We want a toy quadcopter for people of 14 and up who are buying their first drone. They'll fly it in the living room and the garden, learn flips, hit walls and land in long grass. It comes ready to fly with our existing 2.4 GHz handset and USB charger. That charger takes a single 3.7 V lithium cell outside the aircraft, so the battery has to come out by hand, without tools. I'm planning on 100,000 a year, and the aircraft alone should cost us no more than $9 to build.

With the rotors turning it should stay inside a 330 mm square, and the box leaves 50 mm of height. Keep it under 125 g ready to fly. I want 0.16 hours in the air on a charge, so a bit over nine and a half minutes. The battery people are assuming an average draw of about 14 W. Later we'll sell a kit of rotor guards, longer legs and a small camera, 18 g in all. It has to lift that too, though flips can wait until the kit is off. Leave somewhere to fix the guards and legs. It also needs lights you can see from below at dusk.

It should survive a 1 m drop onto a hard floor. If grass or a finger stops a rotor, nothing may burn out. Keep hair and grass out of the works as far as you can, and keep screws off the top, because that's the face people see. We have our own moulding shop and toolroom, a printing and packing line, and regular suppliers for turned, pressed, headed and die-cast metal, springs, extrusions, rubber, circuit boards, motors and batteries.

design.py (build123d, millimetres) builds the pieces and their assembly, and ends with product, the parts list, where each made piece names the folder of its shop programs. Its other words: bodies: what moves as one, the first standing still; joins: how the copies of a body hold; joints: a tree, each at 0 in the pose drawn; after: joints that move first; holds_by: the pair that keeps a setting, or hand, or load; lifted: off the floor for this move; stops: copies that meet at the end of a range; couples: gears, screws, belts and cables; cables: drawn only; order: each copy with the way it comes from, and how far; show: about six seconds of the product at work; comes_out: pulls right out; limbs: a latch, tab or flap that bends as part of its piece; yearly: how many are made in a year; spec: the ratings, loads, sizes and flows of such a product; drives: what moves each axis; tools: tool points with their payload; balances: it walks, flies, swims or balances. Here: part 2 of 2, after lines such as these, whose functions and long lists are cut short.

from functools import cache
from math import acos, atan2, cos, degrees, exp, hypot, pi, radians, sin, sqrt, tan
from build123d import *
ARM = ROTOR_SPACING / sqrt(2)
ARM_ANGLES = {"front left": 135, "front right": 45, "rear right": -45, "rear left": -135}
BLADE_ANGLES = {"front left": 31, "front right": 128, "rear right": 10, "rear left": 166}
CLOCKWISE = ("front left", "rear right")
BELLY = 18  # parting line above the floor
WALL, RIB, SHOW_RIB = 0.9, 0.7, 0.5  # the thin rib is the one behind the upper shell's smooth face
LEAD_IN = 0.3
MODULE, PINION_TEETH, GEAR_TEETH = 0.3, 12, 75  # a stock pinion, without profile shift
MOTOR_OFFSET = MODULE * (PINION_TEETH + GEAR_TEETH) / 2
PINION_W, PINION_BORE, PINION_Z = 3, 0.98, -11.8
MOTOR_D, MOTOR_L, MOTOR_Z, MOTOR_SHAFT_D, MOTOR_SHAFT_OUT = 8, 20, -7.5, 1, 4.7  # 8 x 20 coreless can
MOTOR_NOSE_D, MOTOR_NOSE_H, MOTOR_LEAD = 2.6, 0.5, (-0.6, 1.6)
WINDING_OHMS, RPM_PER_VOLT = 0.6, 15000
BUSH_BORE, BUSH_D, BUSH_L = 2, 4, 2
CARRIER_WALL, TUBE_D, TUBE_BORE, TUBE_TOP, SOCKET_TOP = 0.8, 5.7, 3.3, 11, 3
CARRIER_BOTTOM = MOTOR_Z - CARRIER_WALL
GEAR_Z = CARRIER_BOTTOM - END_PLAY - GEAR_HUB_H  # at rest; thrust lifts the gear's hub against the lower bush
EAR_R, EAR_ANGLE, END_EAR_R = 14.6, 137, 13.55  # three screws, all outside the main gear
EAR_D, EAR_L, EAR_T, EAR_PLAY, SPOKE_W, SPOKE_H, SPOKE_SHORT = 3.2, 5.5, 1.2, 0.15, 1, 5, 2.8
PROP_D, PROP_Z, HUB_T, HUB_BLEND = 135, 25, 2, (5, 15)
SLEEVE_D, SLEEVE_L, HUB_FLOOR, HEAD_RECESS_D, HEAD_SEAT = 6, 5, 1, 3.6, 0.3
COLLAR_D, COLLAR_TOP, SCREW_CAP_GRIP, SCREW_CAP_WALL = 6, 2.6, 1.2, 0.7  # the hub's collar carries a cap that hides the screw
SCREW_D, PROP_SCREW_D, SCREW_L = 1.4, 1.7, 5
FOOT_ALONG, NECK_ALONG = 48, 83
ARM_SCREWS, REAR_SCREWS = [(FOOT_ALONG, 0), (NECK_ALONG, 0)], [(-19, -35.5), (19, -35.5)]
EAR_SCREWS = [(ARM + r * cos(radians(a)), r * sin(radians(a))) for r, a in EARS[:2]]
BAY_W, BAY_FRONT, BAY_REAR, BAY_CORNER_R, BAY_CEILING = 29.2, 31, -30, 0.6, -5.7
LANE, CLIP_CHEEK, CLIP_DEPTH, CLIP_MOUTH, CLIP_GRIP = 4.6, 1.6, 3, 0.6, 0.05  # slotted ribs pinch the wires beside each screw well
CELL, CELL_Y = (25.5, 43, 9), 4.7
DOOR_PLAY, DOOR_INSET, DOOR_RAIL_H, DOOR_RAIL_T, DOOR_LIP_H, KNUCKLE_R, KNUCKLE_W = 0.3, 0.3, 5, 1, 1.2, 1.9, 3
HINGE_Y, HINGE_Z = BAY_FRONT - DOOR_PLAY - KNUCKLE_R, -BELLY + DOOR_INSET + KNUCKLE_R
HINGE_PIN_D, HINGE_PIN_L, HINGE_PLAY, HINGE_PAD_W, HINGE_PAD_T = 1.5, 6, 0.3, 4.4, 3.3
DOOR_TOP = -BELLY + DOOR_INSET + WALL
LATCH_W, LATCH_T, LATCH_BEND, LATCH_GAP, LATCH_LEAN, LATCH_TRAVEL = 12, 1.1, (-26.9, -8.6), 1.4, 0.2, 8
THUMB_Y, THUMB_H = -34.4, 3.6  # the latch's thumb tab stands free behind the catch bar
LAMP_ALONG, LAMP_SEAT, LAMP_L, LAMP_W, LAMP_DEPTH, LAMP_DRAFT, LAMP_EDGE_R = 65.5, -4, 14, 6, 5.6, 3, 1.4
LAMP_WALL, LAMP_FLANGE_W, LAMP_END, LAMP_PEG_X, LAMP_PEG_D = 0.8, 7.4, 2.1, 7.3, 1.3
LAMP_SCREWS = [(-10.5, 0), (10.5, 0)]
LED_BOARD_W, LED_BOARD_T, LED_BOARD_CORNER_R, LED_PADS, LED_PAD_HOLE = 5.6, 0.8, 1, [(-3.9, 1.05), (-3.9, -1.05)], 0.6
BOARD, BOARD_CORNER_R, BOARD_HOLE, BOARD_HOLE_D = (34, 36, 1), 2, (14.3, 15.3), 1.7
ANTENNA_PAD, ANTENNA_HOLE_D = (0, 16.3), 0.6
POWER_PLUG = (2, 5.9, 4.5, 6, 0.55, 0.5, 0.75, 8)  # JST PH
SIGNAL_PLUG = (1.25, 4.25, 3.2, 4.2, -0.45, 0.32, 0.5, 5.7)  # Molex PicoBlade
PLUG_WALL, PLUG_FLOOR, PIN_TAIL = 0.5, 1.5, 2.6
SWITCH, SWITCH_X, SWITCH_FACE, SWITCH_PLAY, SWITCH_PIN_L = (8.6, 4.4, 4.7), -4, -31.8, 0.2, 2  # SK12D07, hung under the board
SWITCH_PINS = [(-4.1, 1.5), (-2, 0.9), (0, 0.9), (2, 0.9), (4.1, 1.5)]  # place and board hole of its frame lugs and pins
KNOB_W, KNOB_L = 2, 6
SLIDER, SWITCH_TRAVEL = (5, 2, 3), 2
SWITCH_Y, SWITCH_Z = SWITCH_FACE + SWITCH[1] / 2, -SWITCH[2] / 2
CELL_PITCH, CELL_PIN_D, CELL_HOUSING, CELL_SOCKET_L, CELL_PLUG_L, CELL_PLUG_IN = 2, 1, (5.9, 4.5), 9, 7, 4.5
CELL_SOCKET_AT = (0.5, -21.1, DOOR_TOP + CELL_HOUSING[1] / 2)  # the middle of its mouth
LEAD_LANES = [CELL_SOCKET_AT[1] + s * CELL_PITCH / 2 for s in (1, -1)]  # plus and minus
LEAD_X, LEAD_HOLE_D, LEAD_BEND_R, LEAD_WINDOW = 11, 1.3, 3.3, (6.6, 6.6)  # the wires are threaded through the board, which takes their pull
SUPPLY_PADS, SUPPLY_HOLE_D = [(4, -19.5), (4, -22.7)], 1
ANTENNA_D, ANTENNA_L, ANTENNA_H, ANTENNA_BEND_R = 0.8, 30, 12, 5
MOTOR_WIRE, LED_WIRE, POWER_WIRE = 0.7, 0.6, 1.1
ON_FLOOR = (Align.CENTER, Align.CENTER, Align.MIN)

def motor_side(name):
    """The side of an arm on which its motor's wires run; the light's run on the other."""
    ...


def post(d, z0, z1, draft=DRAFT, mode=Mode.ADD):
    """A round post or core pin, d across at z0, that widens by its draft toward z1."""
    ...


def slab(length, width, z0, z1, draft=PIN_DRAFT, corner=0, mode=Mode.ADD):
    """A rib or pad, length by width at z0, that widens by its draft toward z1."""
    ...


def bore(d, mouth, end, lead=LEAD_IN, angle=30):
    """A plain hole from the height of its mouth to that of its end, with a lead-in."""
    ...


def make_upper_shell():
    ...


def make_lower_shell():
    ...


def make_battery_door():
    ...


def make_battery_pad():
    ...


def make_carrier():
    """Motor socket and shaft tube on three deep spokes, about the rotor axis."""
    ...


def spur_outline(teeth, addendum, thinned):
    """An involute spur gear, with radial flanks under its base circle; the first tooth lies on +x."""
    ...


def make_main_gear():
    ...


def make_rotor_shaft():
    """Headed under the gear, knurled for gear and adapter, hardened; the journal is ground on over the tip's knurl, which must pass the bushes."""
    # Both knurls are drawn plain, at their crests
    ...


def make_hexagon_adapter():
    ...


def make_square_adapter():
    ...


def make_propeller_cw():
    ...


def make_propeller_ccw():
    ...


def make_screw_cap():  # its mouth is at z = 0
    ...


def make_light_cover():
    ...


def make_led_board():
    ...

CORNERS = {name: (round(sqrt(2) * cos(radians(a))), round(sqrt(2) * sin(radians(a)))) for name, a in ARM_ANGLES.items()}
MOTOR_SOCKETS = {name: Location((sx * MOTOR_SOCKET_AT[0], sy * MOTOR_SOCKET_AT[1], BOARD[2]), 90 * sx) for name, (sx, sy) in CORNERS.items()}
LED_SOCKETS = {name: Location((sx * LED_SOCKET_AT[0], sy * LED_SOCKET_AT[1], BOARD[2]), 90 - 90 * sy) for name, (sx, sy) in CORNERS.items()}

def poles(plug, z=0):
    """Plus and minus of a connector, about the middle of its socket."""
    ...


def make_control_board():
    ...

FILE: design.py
# ================================================================ bought parts
def make_screw(d):
    """Pan-head self-tapping screw; the head bears on z = 0."""
    head_r, head_h, point = 0.95 * d, 0.83 * d, 0.8 * d
    with BuildPart() as screw:
        with BuildSketch(Plane.XZ) as profile:
            Polygon((0, -SCREW_L), (0.1 * d, -SCREW_L), (d / 2, point - SCREW_L), (d / 2, 0), (head_r, 0), (head_r, head_h), (0, head_h), align=None)
            fillet(profile.vertices().group_by(Axis.X)[-1].sort_by(Axis.Y)[-1], head_h / 2)
        revolve(axis=Axis.Z)
        with BuildSketch(Plane.XZ, Plane.YZ):
            Polygon((-0.15 * d, 0.25 * d), (0.15 * d, 0.25 * d), (0.55 * d, head_h), (-0.55 * d, head_h), align=None)
        extrude(amount=0.12 * d, both=True, mode=Mode.SUBTRACT)
    return screw.part


def make_hinge_pin():
    with BuildPart() as pin:
        post(HINGE_PIN_D, 0, HINGE_PIN_L, 0)
        chamfer(pin.edges().filter_by(GeomType.CIRCLE), 0.12)
        post(HINGE_PIN_D * 0.7, 0, HINGE_PIN_L, 0, mode=Mode.SUBTRACT)
    return pin.part


def make_bush():
    with BuildPart() as bush:
        post(BUSH_D, 0, BUSH_L, 0)
        post(BUSH_BORE, 0, BUSH_L, 0, mode=Mode.SUBTRACT)
        chamfer(bush.edges().filter_by(GeomType.CIRCLE), 0.15)
    return bush.part


def make_motor_can():  # the shaft leaves downward from z = 0
    with BuildPart() as can:
        post(MOTOR_D, 0, MOTOR_L - 1, 0)
        fillet(can.faces().sort_by(Axis.Z)[0].edges(), 0.4)
        post(MOTOR_D - 0.4, MOTOR_L - 1, MOTOR_L, 0)  # brush plate
        post(MOTOR_NOSE_D, 0, -MOTOR_NOSE_H, 0)
        post(MOTOR_SHAFT_D + 0.04, -MOTOR_NOSE_H, MOTOR_L - 2, 0, mode=Mode.SUBTRACT)
    return can.part


def make_motor_shaft():
    with BuildPart() as shaft:
        post(MOTOR_SHAFT_D, -MOTOR_SHAFT_OUT, MOTOR_L - 2, 0)
        chamfer(shaft.faces().sort_by(Axis.Z)[0].edges(), 0.15)
    return shaft.part


@cache
def make_pinion():
    with BuildPart() as pinion:
        extrude(spur_outline(PINION_TEETH, 1, 0), PINION_W, dir=(0, 0, 1))
        bore(PINION_BORE, PINION_W, 0, 0.15)
    return pinion.part


def make_socket(plug):
    _, length, width, height, _, pin, _, _ = plug
    with BuildPart() as socket:
        slab(length, width, 0, height, 0)
        slab(length - 2 * PLUG_WALL, width - 2 * PLUG_WALL, PLUG_FLOOR, height, 0, mode=Mode.SUBTRACT)
        with Locations((0, -width / 2)):  # keyway
            slab(length / 4, 3 * PLUG_WALL, height / 2, height, 0, mode=Mode.SUBTRACT)
        with Locations(*poles(plug)):
            post(pin, -PIN_TAIL, height - 1, 0)
    return socket.part


def make_plug(plug):  # as it sits in its socket
    _, length, width, height, _, pin, _, mated = plug
    with BuildPart() as housing:
        slab(length - 2 * PLUG_WALL + 0.02, width - 2 * PLUG_WALL + 0.02, PLUG_FLOOR, mated, 0)
        chamfer(housing.faces().sort_by(Axis.Z)[0].edges(), LEAD_IN)
        with Locations((0, PLUG_WALL - width / 2)):  # key
            slab(length / 4 - 0.2, PLUG_WALL, height / 2 + 0.2, mated, 0)
        slab(length, width - PLUG_WALL, mated - 0.8, mated, 0)
        with Locations(*poles(plug)):
            post(pin, PLUG_FLOOR, height - 0.5, 0, mode=Mode.SUBTRACT)
    return housing.part


def cell_housing(x0, x1, inset=0, mode=Mode.ADD):
    """A length of the battery connector's body, along x; two bevelled corners key it."""
    with BuildSketch(Plane.YZ.offset(x0), mode=Mode.PRIVATE) as section:
        Rectangle(*[size - 2 * inset for size in CELL_HOUSING])
        chamfer(section.vertices().group_by(Axis.Y)[-1], 1 - 0.6 * inset)
    add(extrude(section.sketch, x1 - x0, dir=(1, 0, 0), mode=Mode.PRIVATE), mode=mode)


def cell_poles():
    return Locations(*[Pos(0, s * CELL_PITCH / 2) * Rot(0, 90, 0) for s in (1, -1)])


def make_battery_socket():  # its mouth is at x = 0
    with BuildPart() as socket:
        cell_housing(-CELL_SOCKET_L, 0)
        cell_housing(-CELL_PLUG_IN, 0, PLUG_WALL, Mode.SUBTRACT)
        with cell_poles():
            post(CELL_PIN_D, -CELL_PLUG_IN, -1, 0)
    return socket.part


def make_battery_plug():  # as it sits in its socket
    with BuildPart() as plug:
        cell_housing(-CELL_PLUG_IN, 0, PLUG_WALL - 0.01)
        chamfer(plug.faces().sort_by(Axis.X)[0].edges(), LEAD_IN)
        cell_housing(0, CELL_PLUG_L, LEAD_IN)
        for x in (1, CELL_PLUG_L / 2, CELL_PLUG_L - 1):  # grip ribs
            cell_housing(x - 0.5, x + 0.5)
        with cell_poles():
            post(CELL_PIN_D, -CELL_PLUG_IN, -0.5, 0, mode=Mode.SUBTRACT)
    return plug.part


BEHIND = (Align.CENTER, Align.MIN, Align.CENTER)


def make_switch_body():  # the knob leaves toward -y from y = 0, and the pins point up
    with BuildPart() as body:
        Box(*SWITCH, align=BEHIND)
        Box(KNOB_W + SWITCH_TRAVEL, 1, KNOB_W + 0.1, align=BEHIND, mode=Mode.SUBTRACT)
        with Locations((0, 0.5, 0)):
            Box(SLIDER[0] + SWITCH_TRAVEL + 0.2, SLIDER[1] + 0.1, SLIDER[2] + 0.1, align=BEHIND, mode=Mode.SUBTRACT)
        for x, hole in SWITCH_PINS:
            with Locations((x, SWITCH[1] / 2, SWITCH[2] / 2)):
                Box(0.3, hole - 0.3, SWITCH_PIN_L, align=ON_FLOOR)
    return body.part


def make_switch_knob():
    with BuildPart() as knob:
        with Locations((0, 0.55, 0)):
            Box(*SLIDER, align=BEHIND)
            Box(KNOB_W, KNOB_L + 0.55, KNOB_W, align=(Align.CENTER, Align.MAX, Align.CENTER))
        chamfer(knob.faces().sort_by(Axis.Y)[0].edges(), 0.2)
    return knob.part


def make_antenna():  # a quarter wave of insulated wire that rises from the board and lies back over it
    with BuildPart() as wire:
        with BuildLine():
            FilletPolyline((0, 0, 0), (0, 0, ANTENNA_H), (0, ANTENNA_H - ANTENNA_L - (2 - pi / 2) * ANTENNA_BEND_R, ANTENNA_H), radius=ANTENNA_BEND_R)
        with BuildSketch():
            Circle(ANTENNA_D / 2)
        sweep()
        post(ANTENNA_HOLE_D - 0.1, 0, -BOARD[2] - 0.5, 0)
    return wire.part


def make_battery():
    with BuildPart() as cell:
        Box(*CELL)
        fillet(cell.edges().filter_by(Axis.Y), 2)
        fillet(cell.faces().filter_by(Axis.Y).edges(), 0.6)
    return cell.part


# ================================================================ places
FRAME = Pos(0, 0, BELLY)
NAMES = list(ARM_ANGLES)
ARMS = [FRAME * Rot(0, 0, a) for a in ARM_ANGLES.values()]
ROTORS = [arm * Pos(ARM, 0, 0) for arm in ARMS]
MOTORS = [rotor * Pos(-MOTOR_OFFSET, 0, MOTOR_Z) for rotor in ROTORS]
HUBS = [Pos(rotor.position) * Rot(0, 0, BLADE_ANGLES[name]) for name, rotor in zip(NAMES, ROTORS)]
LAMPS = [arm * Pos(LAMP_ALONG, 0, LAMP_SEAT) for arm in ARMS]
FLIP = Rot(180, 0, 0)
LED_BOARDS = [lamp * Pos(0, 0, LAMP_WALL + LED_BOARD_T) * FLIP for lamp in LAMPS]
HINGE = FRAME * Pos(0, HINGE_Y, HINGE_Z)
SWITCH_PLACE = FRAME * Pos(SWITCH_X, SWITCH_FACE, SWITCH_Z)
CELL_SOCKET = FRAME * Pos(CELL_SOCKET_AT)
CELL_PLACE = FRAME * Pos(0, CELL_Y, BAY_CEILING - CELL[2] / 2)
SHELL_SCREWS = [arm * Pos(*at) * FLIP for arm in ARMS for at in [*[(x, y, -WALL) for x, y in ARM_SCREWS], *[(x, y, -WALL - EAR_T) for x, y in EAR_SCREWS]]]
SHELL_SCREWS += [FRAME * Pos(x, y, -WALL) * FLIP for x, y in REAR_SCREWS]

if __name__ == "__main__":
    screw, propeller_screw, pin, bush, can, motor_shaft = make_screw(SCREW_D), make_screw(PROP_SCREW_D), make_hinge_pin(), make_bush(), make_motor_can(), make_motor_shaft()
    shaft, led_board = make_rotor_shaft(), make_led_board()
    power_socket, power_plug, signal_socket, signal_plug = make_socket(POWER_PLUG), make_plug(POWER_PLUG), make_socket(SIGNAL_PLUG), make_plug(SIGNAL_PLUG)
    assembly = Compound(children=[
        FRAME * make_lower_shell(),  # Lower shell-1
        FRAME * make_upper_shell(),  # Upper shell-1
        HINGE * make_battery_door(),  # Battery door-1
        FRAME * Pos(0, CELL_Y, DOOR_TOP) * make_battery_pad(),  # Battery pad-1
        *[HINGE * Rot(0, turn, 0) * Pos(0, 0, BAY_W / 2 + HINGE_PAD_T - HINGE_PIN_L) * pin for turn in (90, -90)],  # Hinge pin
        CELL_PLACE * make_battery(),  # Battery-1
        CELL_SOCKET * make_battery_socket(),  # Battery socket-1
        CELL_SOCKET * make_battery_plug(),  # Battery plug-1
        SWITCH_PLACE * make_switch_body(),  # Switch body-1
        SWITCH_PLACE * Pos(-SWITCH_TRAVEL / 2, 0, 0) * make_switch_knob(),  # Switch knob-1
        FRAME * make_control_board(),  # Control board-1
        FRAME * Pos(*ANTENNA_PAD, BOARD[2]) * make_antenna(),  # Antenna-1
        *[FRAME * place * power_socket for place in MOTOR_SOCKETS.values()],  # Motor socket
        *[FRAME * place * power_plug for place in MOTOR_SOCKETS.values()],  # Motor plug
        *[FRAME * place * signal_socket for place in LED_SOCKETS.values()],  # Light socket
        *[FRAME * place * signal_plug for place in LED_SOCKETS.values()],  # Light plug
        *[FRAME * Pos(sx * BOARD_HOLE[0], sy * BOARD_HOLE[1], BOARD[2]) * screw for sx, sy in CORNERS.values()],  # Board screw
        *[lamp * make_light_cover() for lamp in LAMPS],  # Light cover
        *[place * led_board for place in LED_BOARDS],  # LED board
        *[lamp * Pos(x, y, LAMP_WALL + LED_BOARD_T) * screw for lamp in LAMPS for x, y in LAMP_SCREWS],  # Light screw
        *[rotor * make_carrier() for rotor in ROTORS],  # Carrier
        *[rotor * Pos(END_EAR_R, 0, 0) * screw for rotor in ROTORS],  # Carrier screw
        *[rotor * Pos(0, 0, z) * bush for rotor in ROTORS for z in (CARRIER_BOTTOM, TUBE_TOP - BUSH_L)],  # Bush
        *[place * can for place in MOTORS[0::2]],  # Motor A can
        *[place * motor_shaft for place in MOTORS[0::2]],  # Motor A shaft
        *[place * can for place in MOTORS[1::2]],  # Motor B can
        *[place * motor_shaft for place in MOTORS[1::2]],  # Motor B shaft
        *[rotor * Pos(-MOTOR_OFFSET, 0, PINION_Z) * make_pinion() for rotor in ROTORS],  # Pinion
        *[rotor * Pos(0, 0, GEAR_Z) * make_main_gear() for rotor in ROTORS],  # Main gear
        *[rotor * Pos(0, 0, GEAR_Z) * shaft for rotor in ROTORS],  # Rotor shaft
        *[hub * Pos(0, 0, TUBE_TOP) * make_hexagon_adapter() for hub in HUBS[0::2]],  # Hexagon adapter
        *[hub * Pos(0, 0, TUBE_TOP) * make_square_adapter() for hub in HUBS[1::2]],  # Square adapter
        *[hub * Pos(0, 0, PROP_Z) * make_propeller_cw() for hub in HUBS[0::2]],  # Propeller CW
        *[hub * Pos(0, 0, PROP_Z) * make_propeller_ccw() for hub in HUBS[1::2]],  # Propeller CCW
        *[hub * Pos(0, 0, PROP_Z + HEAD_SEAT) * propeller_screw for hub in HUBS],  # Propeller screw
        *[hub * Pos(0, 0, PROP_Z + COLLAR_TOP - SCREW_CAP_GRIP) * make_screw_cap() for hub in HUBS],  # Screw cap
        *[place * screw for place in SHELL_SCREWS],  # Shell screw
    ])


# ================================================================ cables
def lead(d, colour, *points, source="airframe"):
    """A wire through (frame, point, direction) triples; the first lies on the body that it leaves."""
    return {"d": d, "finish": f"{colour} plastic",
            "through": [["airframe" if k else source, list((frame * Pos(at)).position), list(((frame * Pos(way)).position - frame.position).normalized())] for k, (frame, at, way) in enumerate(points)]}


UP, DOWN, INWARD = (0, 0, 1), (0, 0, -1), (-1, 0, 0)


def into_plug(arm, socket, pole, height):
    """The last two points of a wire that comes in along an arm: the crest of its bow, and the plug."""
    end = (FRAME * socket * Pos(pole)).position
    toward = end - (arm * Pos(FOOT_ALONG, 0, 0)).position
    toward = Vector(toward.X, toward.Y).normalized()
    return [(Pos(), end - toward * height + Vector(0, 0, height), toward), (Pos(), end, DOWN)]


def in_clip(arm, along, y, z):
    return [(arm, (along + s * 1.5, y, z), INWARD) for s in (1, -1)]


def motor_leads(name, arm):
    """Over the brush plate, down beside the can, and along the arm under the parting line, one above the other."""
    side, axis, top = motor_side(name), ARM - MOTOR_OFFSET, MOTOR_Z + MOTOR_L
    colours = ("red", "blue") if name in CLOCKWISE else ("white", "black")
    for k, (colour, pole) in enumerate(zip(colours, poles(POWER_PLUG, POWER_PLUG[7]))):
        x, y, lane = axis + MOTOR_LEAD[0], side * (1 - 2 * k) * MOTOR_LEAD[1], side * LANE
        drop, low, r = axis - MOTOR_D / 2 - 0.3 - k * MOTOR_WIRE, MOTOR_WIRE * (k + 0.5) - CLIP_DEPTH, 3.4 - k * MOTOR_WIRE
        yield lead(MOTOR_WIRE, colour, (arm, (x, y, top), UP), (arm, ((x + drop) / 2, (y + lane) / 2, top + 2.4 + k * MOTOR_WIRE), (drop - x, lane - y, 0)),
                   (arm, (drop, lane, top), DOWN), (arm, (drop, lane, low + r), DOWN), (arm, (drop - r, lane, low), INWARD),
                   *in_clip(arm, NECK_ALONG, lane, low), *in_clip(arm, FOOT_ALONG, lane, low), *into_plug(arm, MOTOR_SOCKETS[name], pole, 3 + 1.1 * k))


def light_leads(name, arm):
    side, x, start = -motor_side(name), LAMP_ALONG + LED_PADS[0][0], LAMP_SEAT + LAMP_WALL + LED_BOARD_T
    for k, (colour, pole) in enumerate(zip(("red", "yellow"), poles(SIGNAL_PLUG, SIGNAL_PLUG[7]))):
        y, low = -LED_PADS[k][1], LED_WIRE * (k + 0.5) - CLIP_DEPTH
        yield lead(LED_WIRE, colour, (arm, (x, y, start), UP), (arm, (x - 2.6, y + side, start + 2.6 + k * LED_WIRE), (-1, side * 0.4, 0)),
                   *in_clip(arm, FOOT_ALONG, side * LANE, low), *into_plug(arm, LED_SOCKETS[name], pole, 2.4 + 0.7 * k))


LEFT, RIGHT = (-1, 0, 0), (1, 0, 0)


def hairpin(x, y, z, way, back):
    """The turn from under the bay's ceiling down into one end of the battery connector."""
    r = (z - CELL_SOCKET_AT[2]) / 2
    return [(FRAME, (x, y, z), way), (FRAME, (x + way[0] * r, y, z - r), DOWN), (FRAME, (x, y, CELL_SOCKET_AT[2]), back)]


def power_leads():
    """The board's lead, 37 long under the board, and the cell's own; both lie folded behind the cell."""
    high, rear = BAY_CEILING - POWER_WIRE / 2 - 0.1, CELL_Y - CELL[1] / 2
    for colour, (pad_x, pad_y), y in zip(("red", "black"), SUPPLY_PADS, LEAD_LANES):
        span = LEAD_X - pad_x
        yield lead(POWER_WIRE, colour, (FRAME, (pad_x, pad_y, BOARD[2]), UP), (FRAME, (pad_x + span / 2, (pad_y + y) / 2, BOARD[2] + span / 2), (span, y - pad_y, 0)),
                   (FRAME, (LEAD_X, y, BOARD[2]), DOWN), (FRAME, (LEAD_X, y, high + LEAD_BEND_R), DOWN), (FRAME, (LEAD_X - LEAD_BEND_R, y, high), LEFT),
                   *hairpin(CELL_SOCKET_AT[0] - CELL_SOCKET_L, y, high, LEFT, RIGHT))
        z, x = high - POWER_WIRE - 0.3, -LEAD_BEND_R - 1.5
        yield lead(POWER_WIRE, colour, (FRAME, (x + y - rear, rear, z), (0, -1, 0)), (FRAME, (x, y, z), RIGHT), *hairpin(CELL_SOCKET_AT[0] + CELL_PLUG_L, y, z, RIGHT, LEFT), source="cell")


# ================================================================ product
def copies(piece, count):
    return [f"{piece}-{k + 1}" for k in range(count)]


def motor(k, part):
    return f"Motor {'AB'[k % 2]} {part}-{k // 2 + 1}"


def adapter(k):
    return f"{('Hexagon', 'Square')[k % 2]} adapter-{k // 2 + 1}"


def propeller(k):
    return f"Propeller {('CW', 'CCW')[k % 2]}-{k // 2 + 1}"


def put(what, way, travel):
    return {"put": what, "from": list(way), "travel": travel}


def drive_steps(k):
    n = k + 1
    return [{"group": f"drive {n}", "steps": [
        {"put": [f"Carrier-{n}"]}, put([f"Bush-{2 * n - 1}"], DOWN, 6), put([f"Bush-{2 * n}"], UP, 6),
        {"group": f"spindle {n}", "steps": [{"put": [f"Rotor shaft-{n}"]}, put([f"Main gear-{n}"], UP, 32)]}, put([f"@spindle {n}"], DOWN, 32),
        put([adapter(k)], UP, 10),
        {"group": f"motor {n}", "steps": [{"put": [motor(k, "can"), motor(k, "shaft")]}, put([f"Pinion-{n}"], DOWN, 6)]}, put([f"@motor {n}"], UP, 20)]},
        put([f"@drive {n}"], UP, 20)]


def moulded(folder, material, finish):
    return {"folder": folder, "material": material, "finish": finish}


SHELL_FINISH = "#e9e9f4 plastic"
GEARING = GEAR_TEETH / PINION_TEETH
DOOR_OPEN = 180
MOTOR_NAME = f"coreless DC motor 8 x 20, 3.7 V 1.6 A, winding {WINDING_OHMS} ohm, {RPM_PER_VOLT} rpm a volt, {{}} leads"
SWITCH_NAME = "right-angle slide switch SK12D07, 1P2T, 0.3 A, 6 mm knob, with a detent at each end"
SPINS = {f"rotor {name}": -1 if name in CLOCKWISE else 1 for name in NAMES}

product = {
    "name": "Toy quadcopter",
    "yearly": 100000,
    "pieces": {
        "Upper shell": moulded("upper_shell", "ABS", SHELL_FINISH),
        "Lower shell": moulded("lower_shell", "ABS", SHELL_FINISH),
        "Battery door": moulded("battery_door", "ABS", SHELL_FINISH),
        "Carrier": moulded("carrier", "PA6-GF30", "white plastic"),
        "Main gear": moulded("main_gear", "acetal (POM)", "white plastic"),
        "Hexagon adapter": moulded("hexagon_adapter", "acetal (POM)", "white plastic"),
        "Square adapter": moulded("square_adapter", "acetal (POM)", "white plastic"),
        "Propeller CW": moulded("propeller_cw", "PP", "#f4f4f0 plastic"),
        "Propeller CCW": moulded("propeller_ccw", "PP", "#f4f4f0 plastic"),
        "Screw cap": moulded("screw_cap", "PP", "#f4f4f0 plastic"),
        "Light cover": moulded("light_cover", "PS", "clear"),
        "Rotor shaft": {"folder": "rotor_shaft", "material": "stainless steel 420", "finish": "stainless steel"},
        "Battery pad": {"folder": "battery_pad", "material": "foam", "finish": "black foam"},
        "Control board": {"folder": "control_board", "material": "FR4", "finish": "green plastic"},
        "LED board": {"folder": "led_board", "material": "FR4", "finish": "green plastic"},
        "Motor A can": {"bought": MOTOR_NAME.format("red and blue"), "material": "steel", "finish": "nickel", "grams": 4.4},
        "Motor A shaft": {"bought": MOTOR_NAME.format("red and blue"), "material": "steel", "finish": "steel", "grams": 0.14},
        "Motor B can": {"bought": MOTOR_NAME.format("white and black"), "material": "steel", "finish": "nickel", "grams": 4.4},
        "Motor B shaft": {"bought": MOTOR_NAME.format("white and black"), "material": "steel", "finish": "steel", "grams": 0.14},
        "Pinion": {"bought": "brass pinion, module 0.3, 12 teeth, 20 degrees, no profile shift, tip 4.2, 3 wide, bore 0.98 for a 1 mm shaft", "material": "brass", "finish": "brass", "grams": 0.23},
        "Bush": {"bought": "oil-filled sintered bronze bush 2 x 4 x 2", "material": "sintered bronze", "finish": "bronze", "grams": 0.12},
        "Battery": {"bought": "lithium-polymer battery 3.7 V 650 mAh 25C with protection circuit and thermistor", "finish": "#c9ccd1 plastic", "grams": 16},
        "Battery socket": {"bought": "2-pole keyed in-line battery socket on a 50 mm lead, 2.0 mm pitch, 1 mm solid pins, 9 A", "material": "PA6", "finish": "white plastic", "grams": 0.25},
        "Battery plug": {"bought": "2-pole keyed battery plug, 2.0 mm pitch, 9 A", "material": "PA6", "finish": "white plastic", "grams": 0.23},
        "Motor socket": {"bought": "JST B2B-PH-K socket, 2 A", "material": "PA6", "finish": "white plastic", "grams": 0.12},
        "Motor plug": {"bought": "JST PHR-2 plug, 2 A", "material": "PA6", "finish": "white plastic", "grams": 0.1},
        "Light socket": {"bought": "Molex PicoBlade 53047-0210 socket, 1 A", "material": "PA6", "finish": "white plastic", "grams": 0.05},
        "Light plug": {"bought": "Molex PicoBlade 51021-0200 plug, 1 A", "material": "PA6", "finish": "white plastic", "grams": 0.04},
        "Antenna": {"bought": "2.4 GHz antenna wire, 30 mm", "material": "copper", "finish": "grey plastic", "grams": 0.06},
        "Switch body": {"bought": SWITCH_NAME, "material": "steel", "finish": "nickel", "grams": 0.35},
        "Switch knob": {"bought": SWITCH_NAME, "material": "acetal (POM)", "finish": "black plastic", "grams": 0.07},
        "Hinge pin": {"bought": "coiled spring pin ISO 8751 1.5 x 6, light duty", "material": "spring steel", "finish": "blackened steel", "grams": 0.042},
        "Shell screw": {"bought": "TAPPING 1.4x5"},
        "Board screw": {"bought": "TAPPING 1.4x5"},
        "Light screw": {"bought": "TAPPING 1.4x5"},
        "Carrier screw": {"bought": "TAPPING 1.4x5"},
        # The adapter's hexagon or square carries the torque; the screw holds the lift only, and the thread that it forms in the acetal grips it.
        "Propeller screw": {"bought": "TAPPING 1.7x5", "finish": "#55524a steel"},
    },
    "bodies": {
        "airframe": ["Lower shell-1"],
        **{f"{name} rotor": [f"Rotor shaft-{k + 1}", f"Main gear-{k + 1}", adapter(k), propeller(k), f"Propeller screw-{k + 1}", f"Screw cap-{k + 1}"] for k, name in enumerate(NAMES)},
        **{f"{name} armature": [motor(k, "shaft"), f"Pinion-{k + 1}"] for k, name in enumerate(NAMES)},
        "door": ["Battery door-1", "Battery pad-1"],
        "knob": ["Switch knob-1"],
        "cell": ["Battery-1"],
    },
    "joins": [
        *[join for k in range(4) for n in [k + 1] for join in (
            [f"Bush-{2 * n - 1}", f"Carrier-{n}", "press"], [f"Bush-{2 * n}", f"Carrier-{n}", "press"], [motor(k, "can"), f"Carrier-{n}", "press"],
            [f"Pinion-{n}", motor(k, "shaft"), "press"], [f"Main gear-{n}", f"Rotor shaft-{n}", "press"], [adapter(k), f"Rotor shaft-{n}", "press"],
            [f"Screw cap-{n}", propeller(k), "press"],
            [f"Motor socket-{n}", "Control board-1", "solder"], [f"Light socket-{n}", "Control board-1", "solder"],
            [f"Motor plug-{n}", f"Motor socket-{n}", "press"], [f"Light plug-{n}", f"Light socket-{n}", "press"])],
        *[[pin, "Lower shell-1", "press"] for pin in copies("Hinge pin", 2)],
        ["Switch body-1", "Control board-1", "solder"], ["Battery plug-1", "Battery socket-1", "press"],
        ["Antenna-1", "Control board-1", "solder"], ["Battery pad-1", "Battery door-1", "glue"],
    ],
    "joints": [
        *[{"name": f"rotor {name}", "type": "hinge", "on": "airframe", "moves": f"{name} rotor", "at": list(place.position), "axis": list(UP)} for name, place in zip(NAMES, ROTORS)],
        *[{"name": f"motor {name}", "type": "hinge", "on": "airframe", "moves": f"{name} armature", "at": list(place.position), "axis": list(UP)} for name, place in zip(NAMES, MOTORS)],
        {"name": "door", "type": "hinge", "on": "airframe", "moves": "door", "at": list(HINGE.position), "axis": [1, 0, 0], "range": [0, DOOR_OPEN],
         "after": {"latch": LATCH_TRAVEL}, "holds_by": ["latch", "Lower shell-1"], "lifted": True},
        # The cell comes out to be charged; its plug follows on the board's lead, and is pulled outside the bay.
        {"name": "battery", "type": "slide", "on": "airframe", "moves": "cell", "at": list(CELL_PLACE.position), "axis": list(DOWN), "range": [0, BELLY + BAY_CEILING], "comes_out": True,
         "after": {"latch": LATCH_TRAVEL, "door": DOOR_OPEN}, "holds_by": ["Battery pad-1", "Battery-1"], "lifted": True},
        {"name": "power", "type": "slide", "on": "airframe", "moves": "knob", "at": list(SWITCH_PLACE.position), "axis": [1, 0, 0], "range": [0, SWITCH_TRAVEL],
         "holds_by": ["Switch knob-1", "Switch body-1"]},
    ],
    "limbs": [{"name": "latch", "of": "Battery door-1", "axis": [1, 0, 0], "range": [0, LATCH_TRAVEL], "at": [0, LATCH_BEND[0], BELLY + LATCH_BEND[1] + (LATCH_GAP + LATCH_T) / 2], "lifted": True,
               "box": [[-LATCH_W / 2 - 0.2, THUMB_Y - 0.5 - HINGE_Y, -KNUCKLE_R - 0.2], [LATCH_W / 2 + 0.2, LATCH_BEND[0] - HINGE_Y, BAY_CEILING - HINGE_Z]]}],
    "stops": [
        *[{"joint": "door", "at": at, "between": ["Battery door-1", "Lower shell-1"]} for at in (0, DOOR_OPEN)],
        *[{"joint": "power", "at": at, "between": ["Switch knob-1", "Switch body-1"]} for at in (0, SWITCH_TRAVEL)],
    ],
    "couples": [{"follows": f"motor {name}", "drive": f"rotor {name}", "ratio": -GEARING, "between": [f"Pinion-{k + 1}", f"Main gear-{k + 1}"]} for k, name in enumerate(NAMES)],
    # 111 g hover at 4,600 rpm and 3 mN m; 5 mN m give 5,900 rpm and 0.45 N a rotor, 1.65 times the weight.
    "drives": [{"joint": f"rotor {name}", "by": [motor(k, "can"), motor(k, "shaft")], "rated": 0.003, "peak": 0.005, "speed": 36000, "brake": False} for k, name in enumerate(NAMES)],
    "tools": [{"on": "Lower shell-1", "at": [0, 0, 0], "payload_kg": 0.018}],
    "balances": True,
    # Cell rail, 3.7 V, 3.9 A mean, 6 A at full throttle and 6.5 A at the current limit: battery, whose protection circuit is the fuse and reads the thermistor, 9 A plug and socket,
    #   flying lead (24 AWG), supply pads J9 and main MOSFET Q6 (35 A). The slide switch carries only the logic's 40 mA, and cuts all drives by Q7 and Q6.
    # Motors, 0.9 A hovering and 1.5 A each at full throttle: cell rail and MOSFETs Q1 to Q4, 2 A sockets J1 to J4, one 28 AWG pair along each arm.
    #   A blocked 0.6 ohm winding would take 4.9 A through its leads and switch (5.5 A on a full cell): U1 reads each motor's shunt, R11 to R14, holds it to 1.6 A by the duty,
    #   from the start too, and stops all four once one has stayed at that limit for half a second.
    # Lights, 12 mA each: cell rail and MOSFET Q5, sockets J5 to J8, one 32 AWG pair to each LED board.
    # Logic rail, 3.0 V, 40 mA: slide switch and regulator U4, which feeds controller U1, gyro and accelerometer U2 and radio U3 on the board.
    "cables": [*[wire for name, arm in zip(NAMES, ARMS) for leads in (motor_leads, light_leads) for wire in leads(name, arm)], *power_leads()],
    "order": [
        {"put": ["Lower shell-1"]},
        put(copies("Light cover", 4), UP, 14), put(copies("LED board", 4), UP, 8), put(copies("Light screw", 8), UP, 12),
        *[step for k in range(4) for step in drive_steps(k)], put(copies("Carrier screw", 4), UP, 12),
        # The switch and the battery lead are soldered to the board on the bench; the lead's socket drops through the bay's ceiling as the board goes in.
        {"group": "electronics", "steps": [{"put": ["Control board-1"]}, put(copies("Motor socket", 4) + copies("Light socket", 4) + ["Antenna-1"], UP, 6),
                                           put(["Switch body-1", "Switch knob-1"], DOWN, 6)]},
        put(["@electronics"], UP, 10), put(copies("Board screw", 4), UP, 14),
        # Each pair of wires is pressed into its slotted ribs and plugged in before the shell is closed.
        put(copies("Motor plug", 4) + copies("Light plug", 4), UP, 10),
        put(["Upper shell-1"], UP, 30), put(copies("Shell screw", len(SHELL_SCREWS)), DOWN, 25),
        put([propeller(k) for k in range(4)], UP, 10), put(copies("Propeller screw", 4), UP, 10), put(copies("Screw cap", 4), UP, 10),
        # The battery is plugged in outside the bay, and the mated pair is tucked in behind it.
        put(["Battery-1"], DOWN, 16),
        {"group": "connector", "steps": [{"put": ["Battery socket-1"]}, put(["Battery plug-1"], RIGHT, 6)]}, put(["@connector"], DOWN, 14),
        {"group": "lid", "steps": [{"put": ["Battery door-1"]}, put(["Battery pad-1"], UP, 12)]}, put(["@lid"], DOWN, 14),
        put(["Hinge pin-1"], RIGHT, 8), put(["Hinge pin-2"], LEFT, 8),
    ],
    "show": [
        {"move": {"power": SWITCH_TRAVEL}, "seconds": 0.6}, {"light": True, "seconds": 0.4},
        {"move": {joint: way * 360 for joint, way in SPINS.items()}, "seconds": 1.5},
        {"move": {joint: way * 1800 for joint, way in SPINS.items()}, "seconds": 2, "steady": True},
        {"move": {joint: way * (2880 if way > 0 else 3240) for joint, way in SPINS.items()}, "seconds": 1.7, "steady": True},  # one diagonal runs faster, to yaw
    ],
    "spec": {"grams": 98, "volts": 3.7, "watts": 14, "run_hours": 0.16},
}
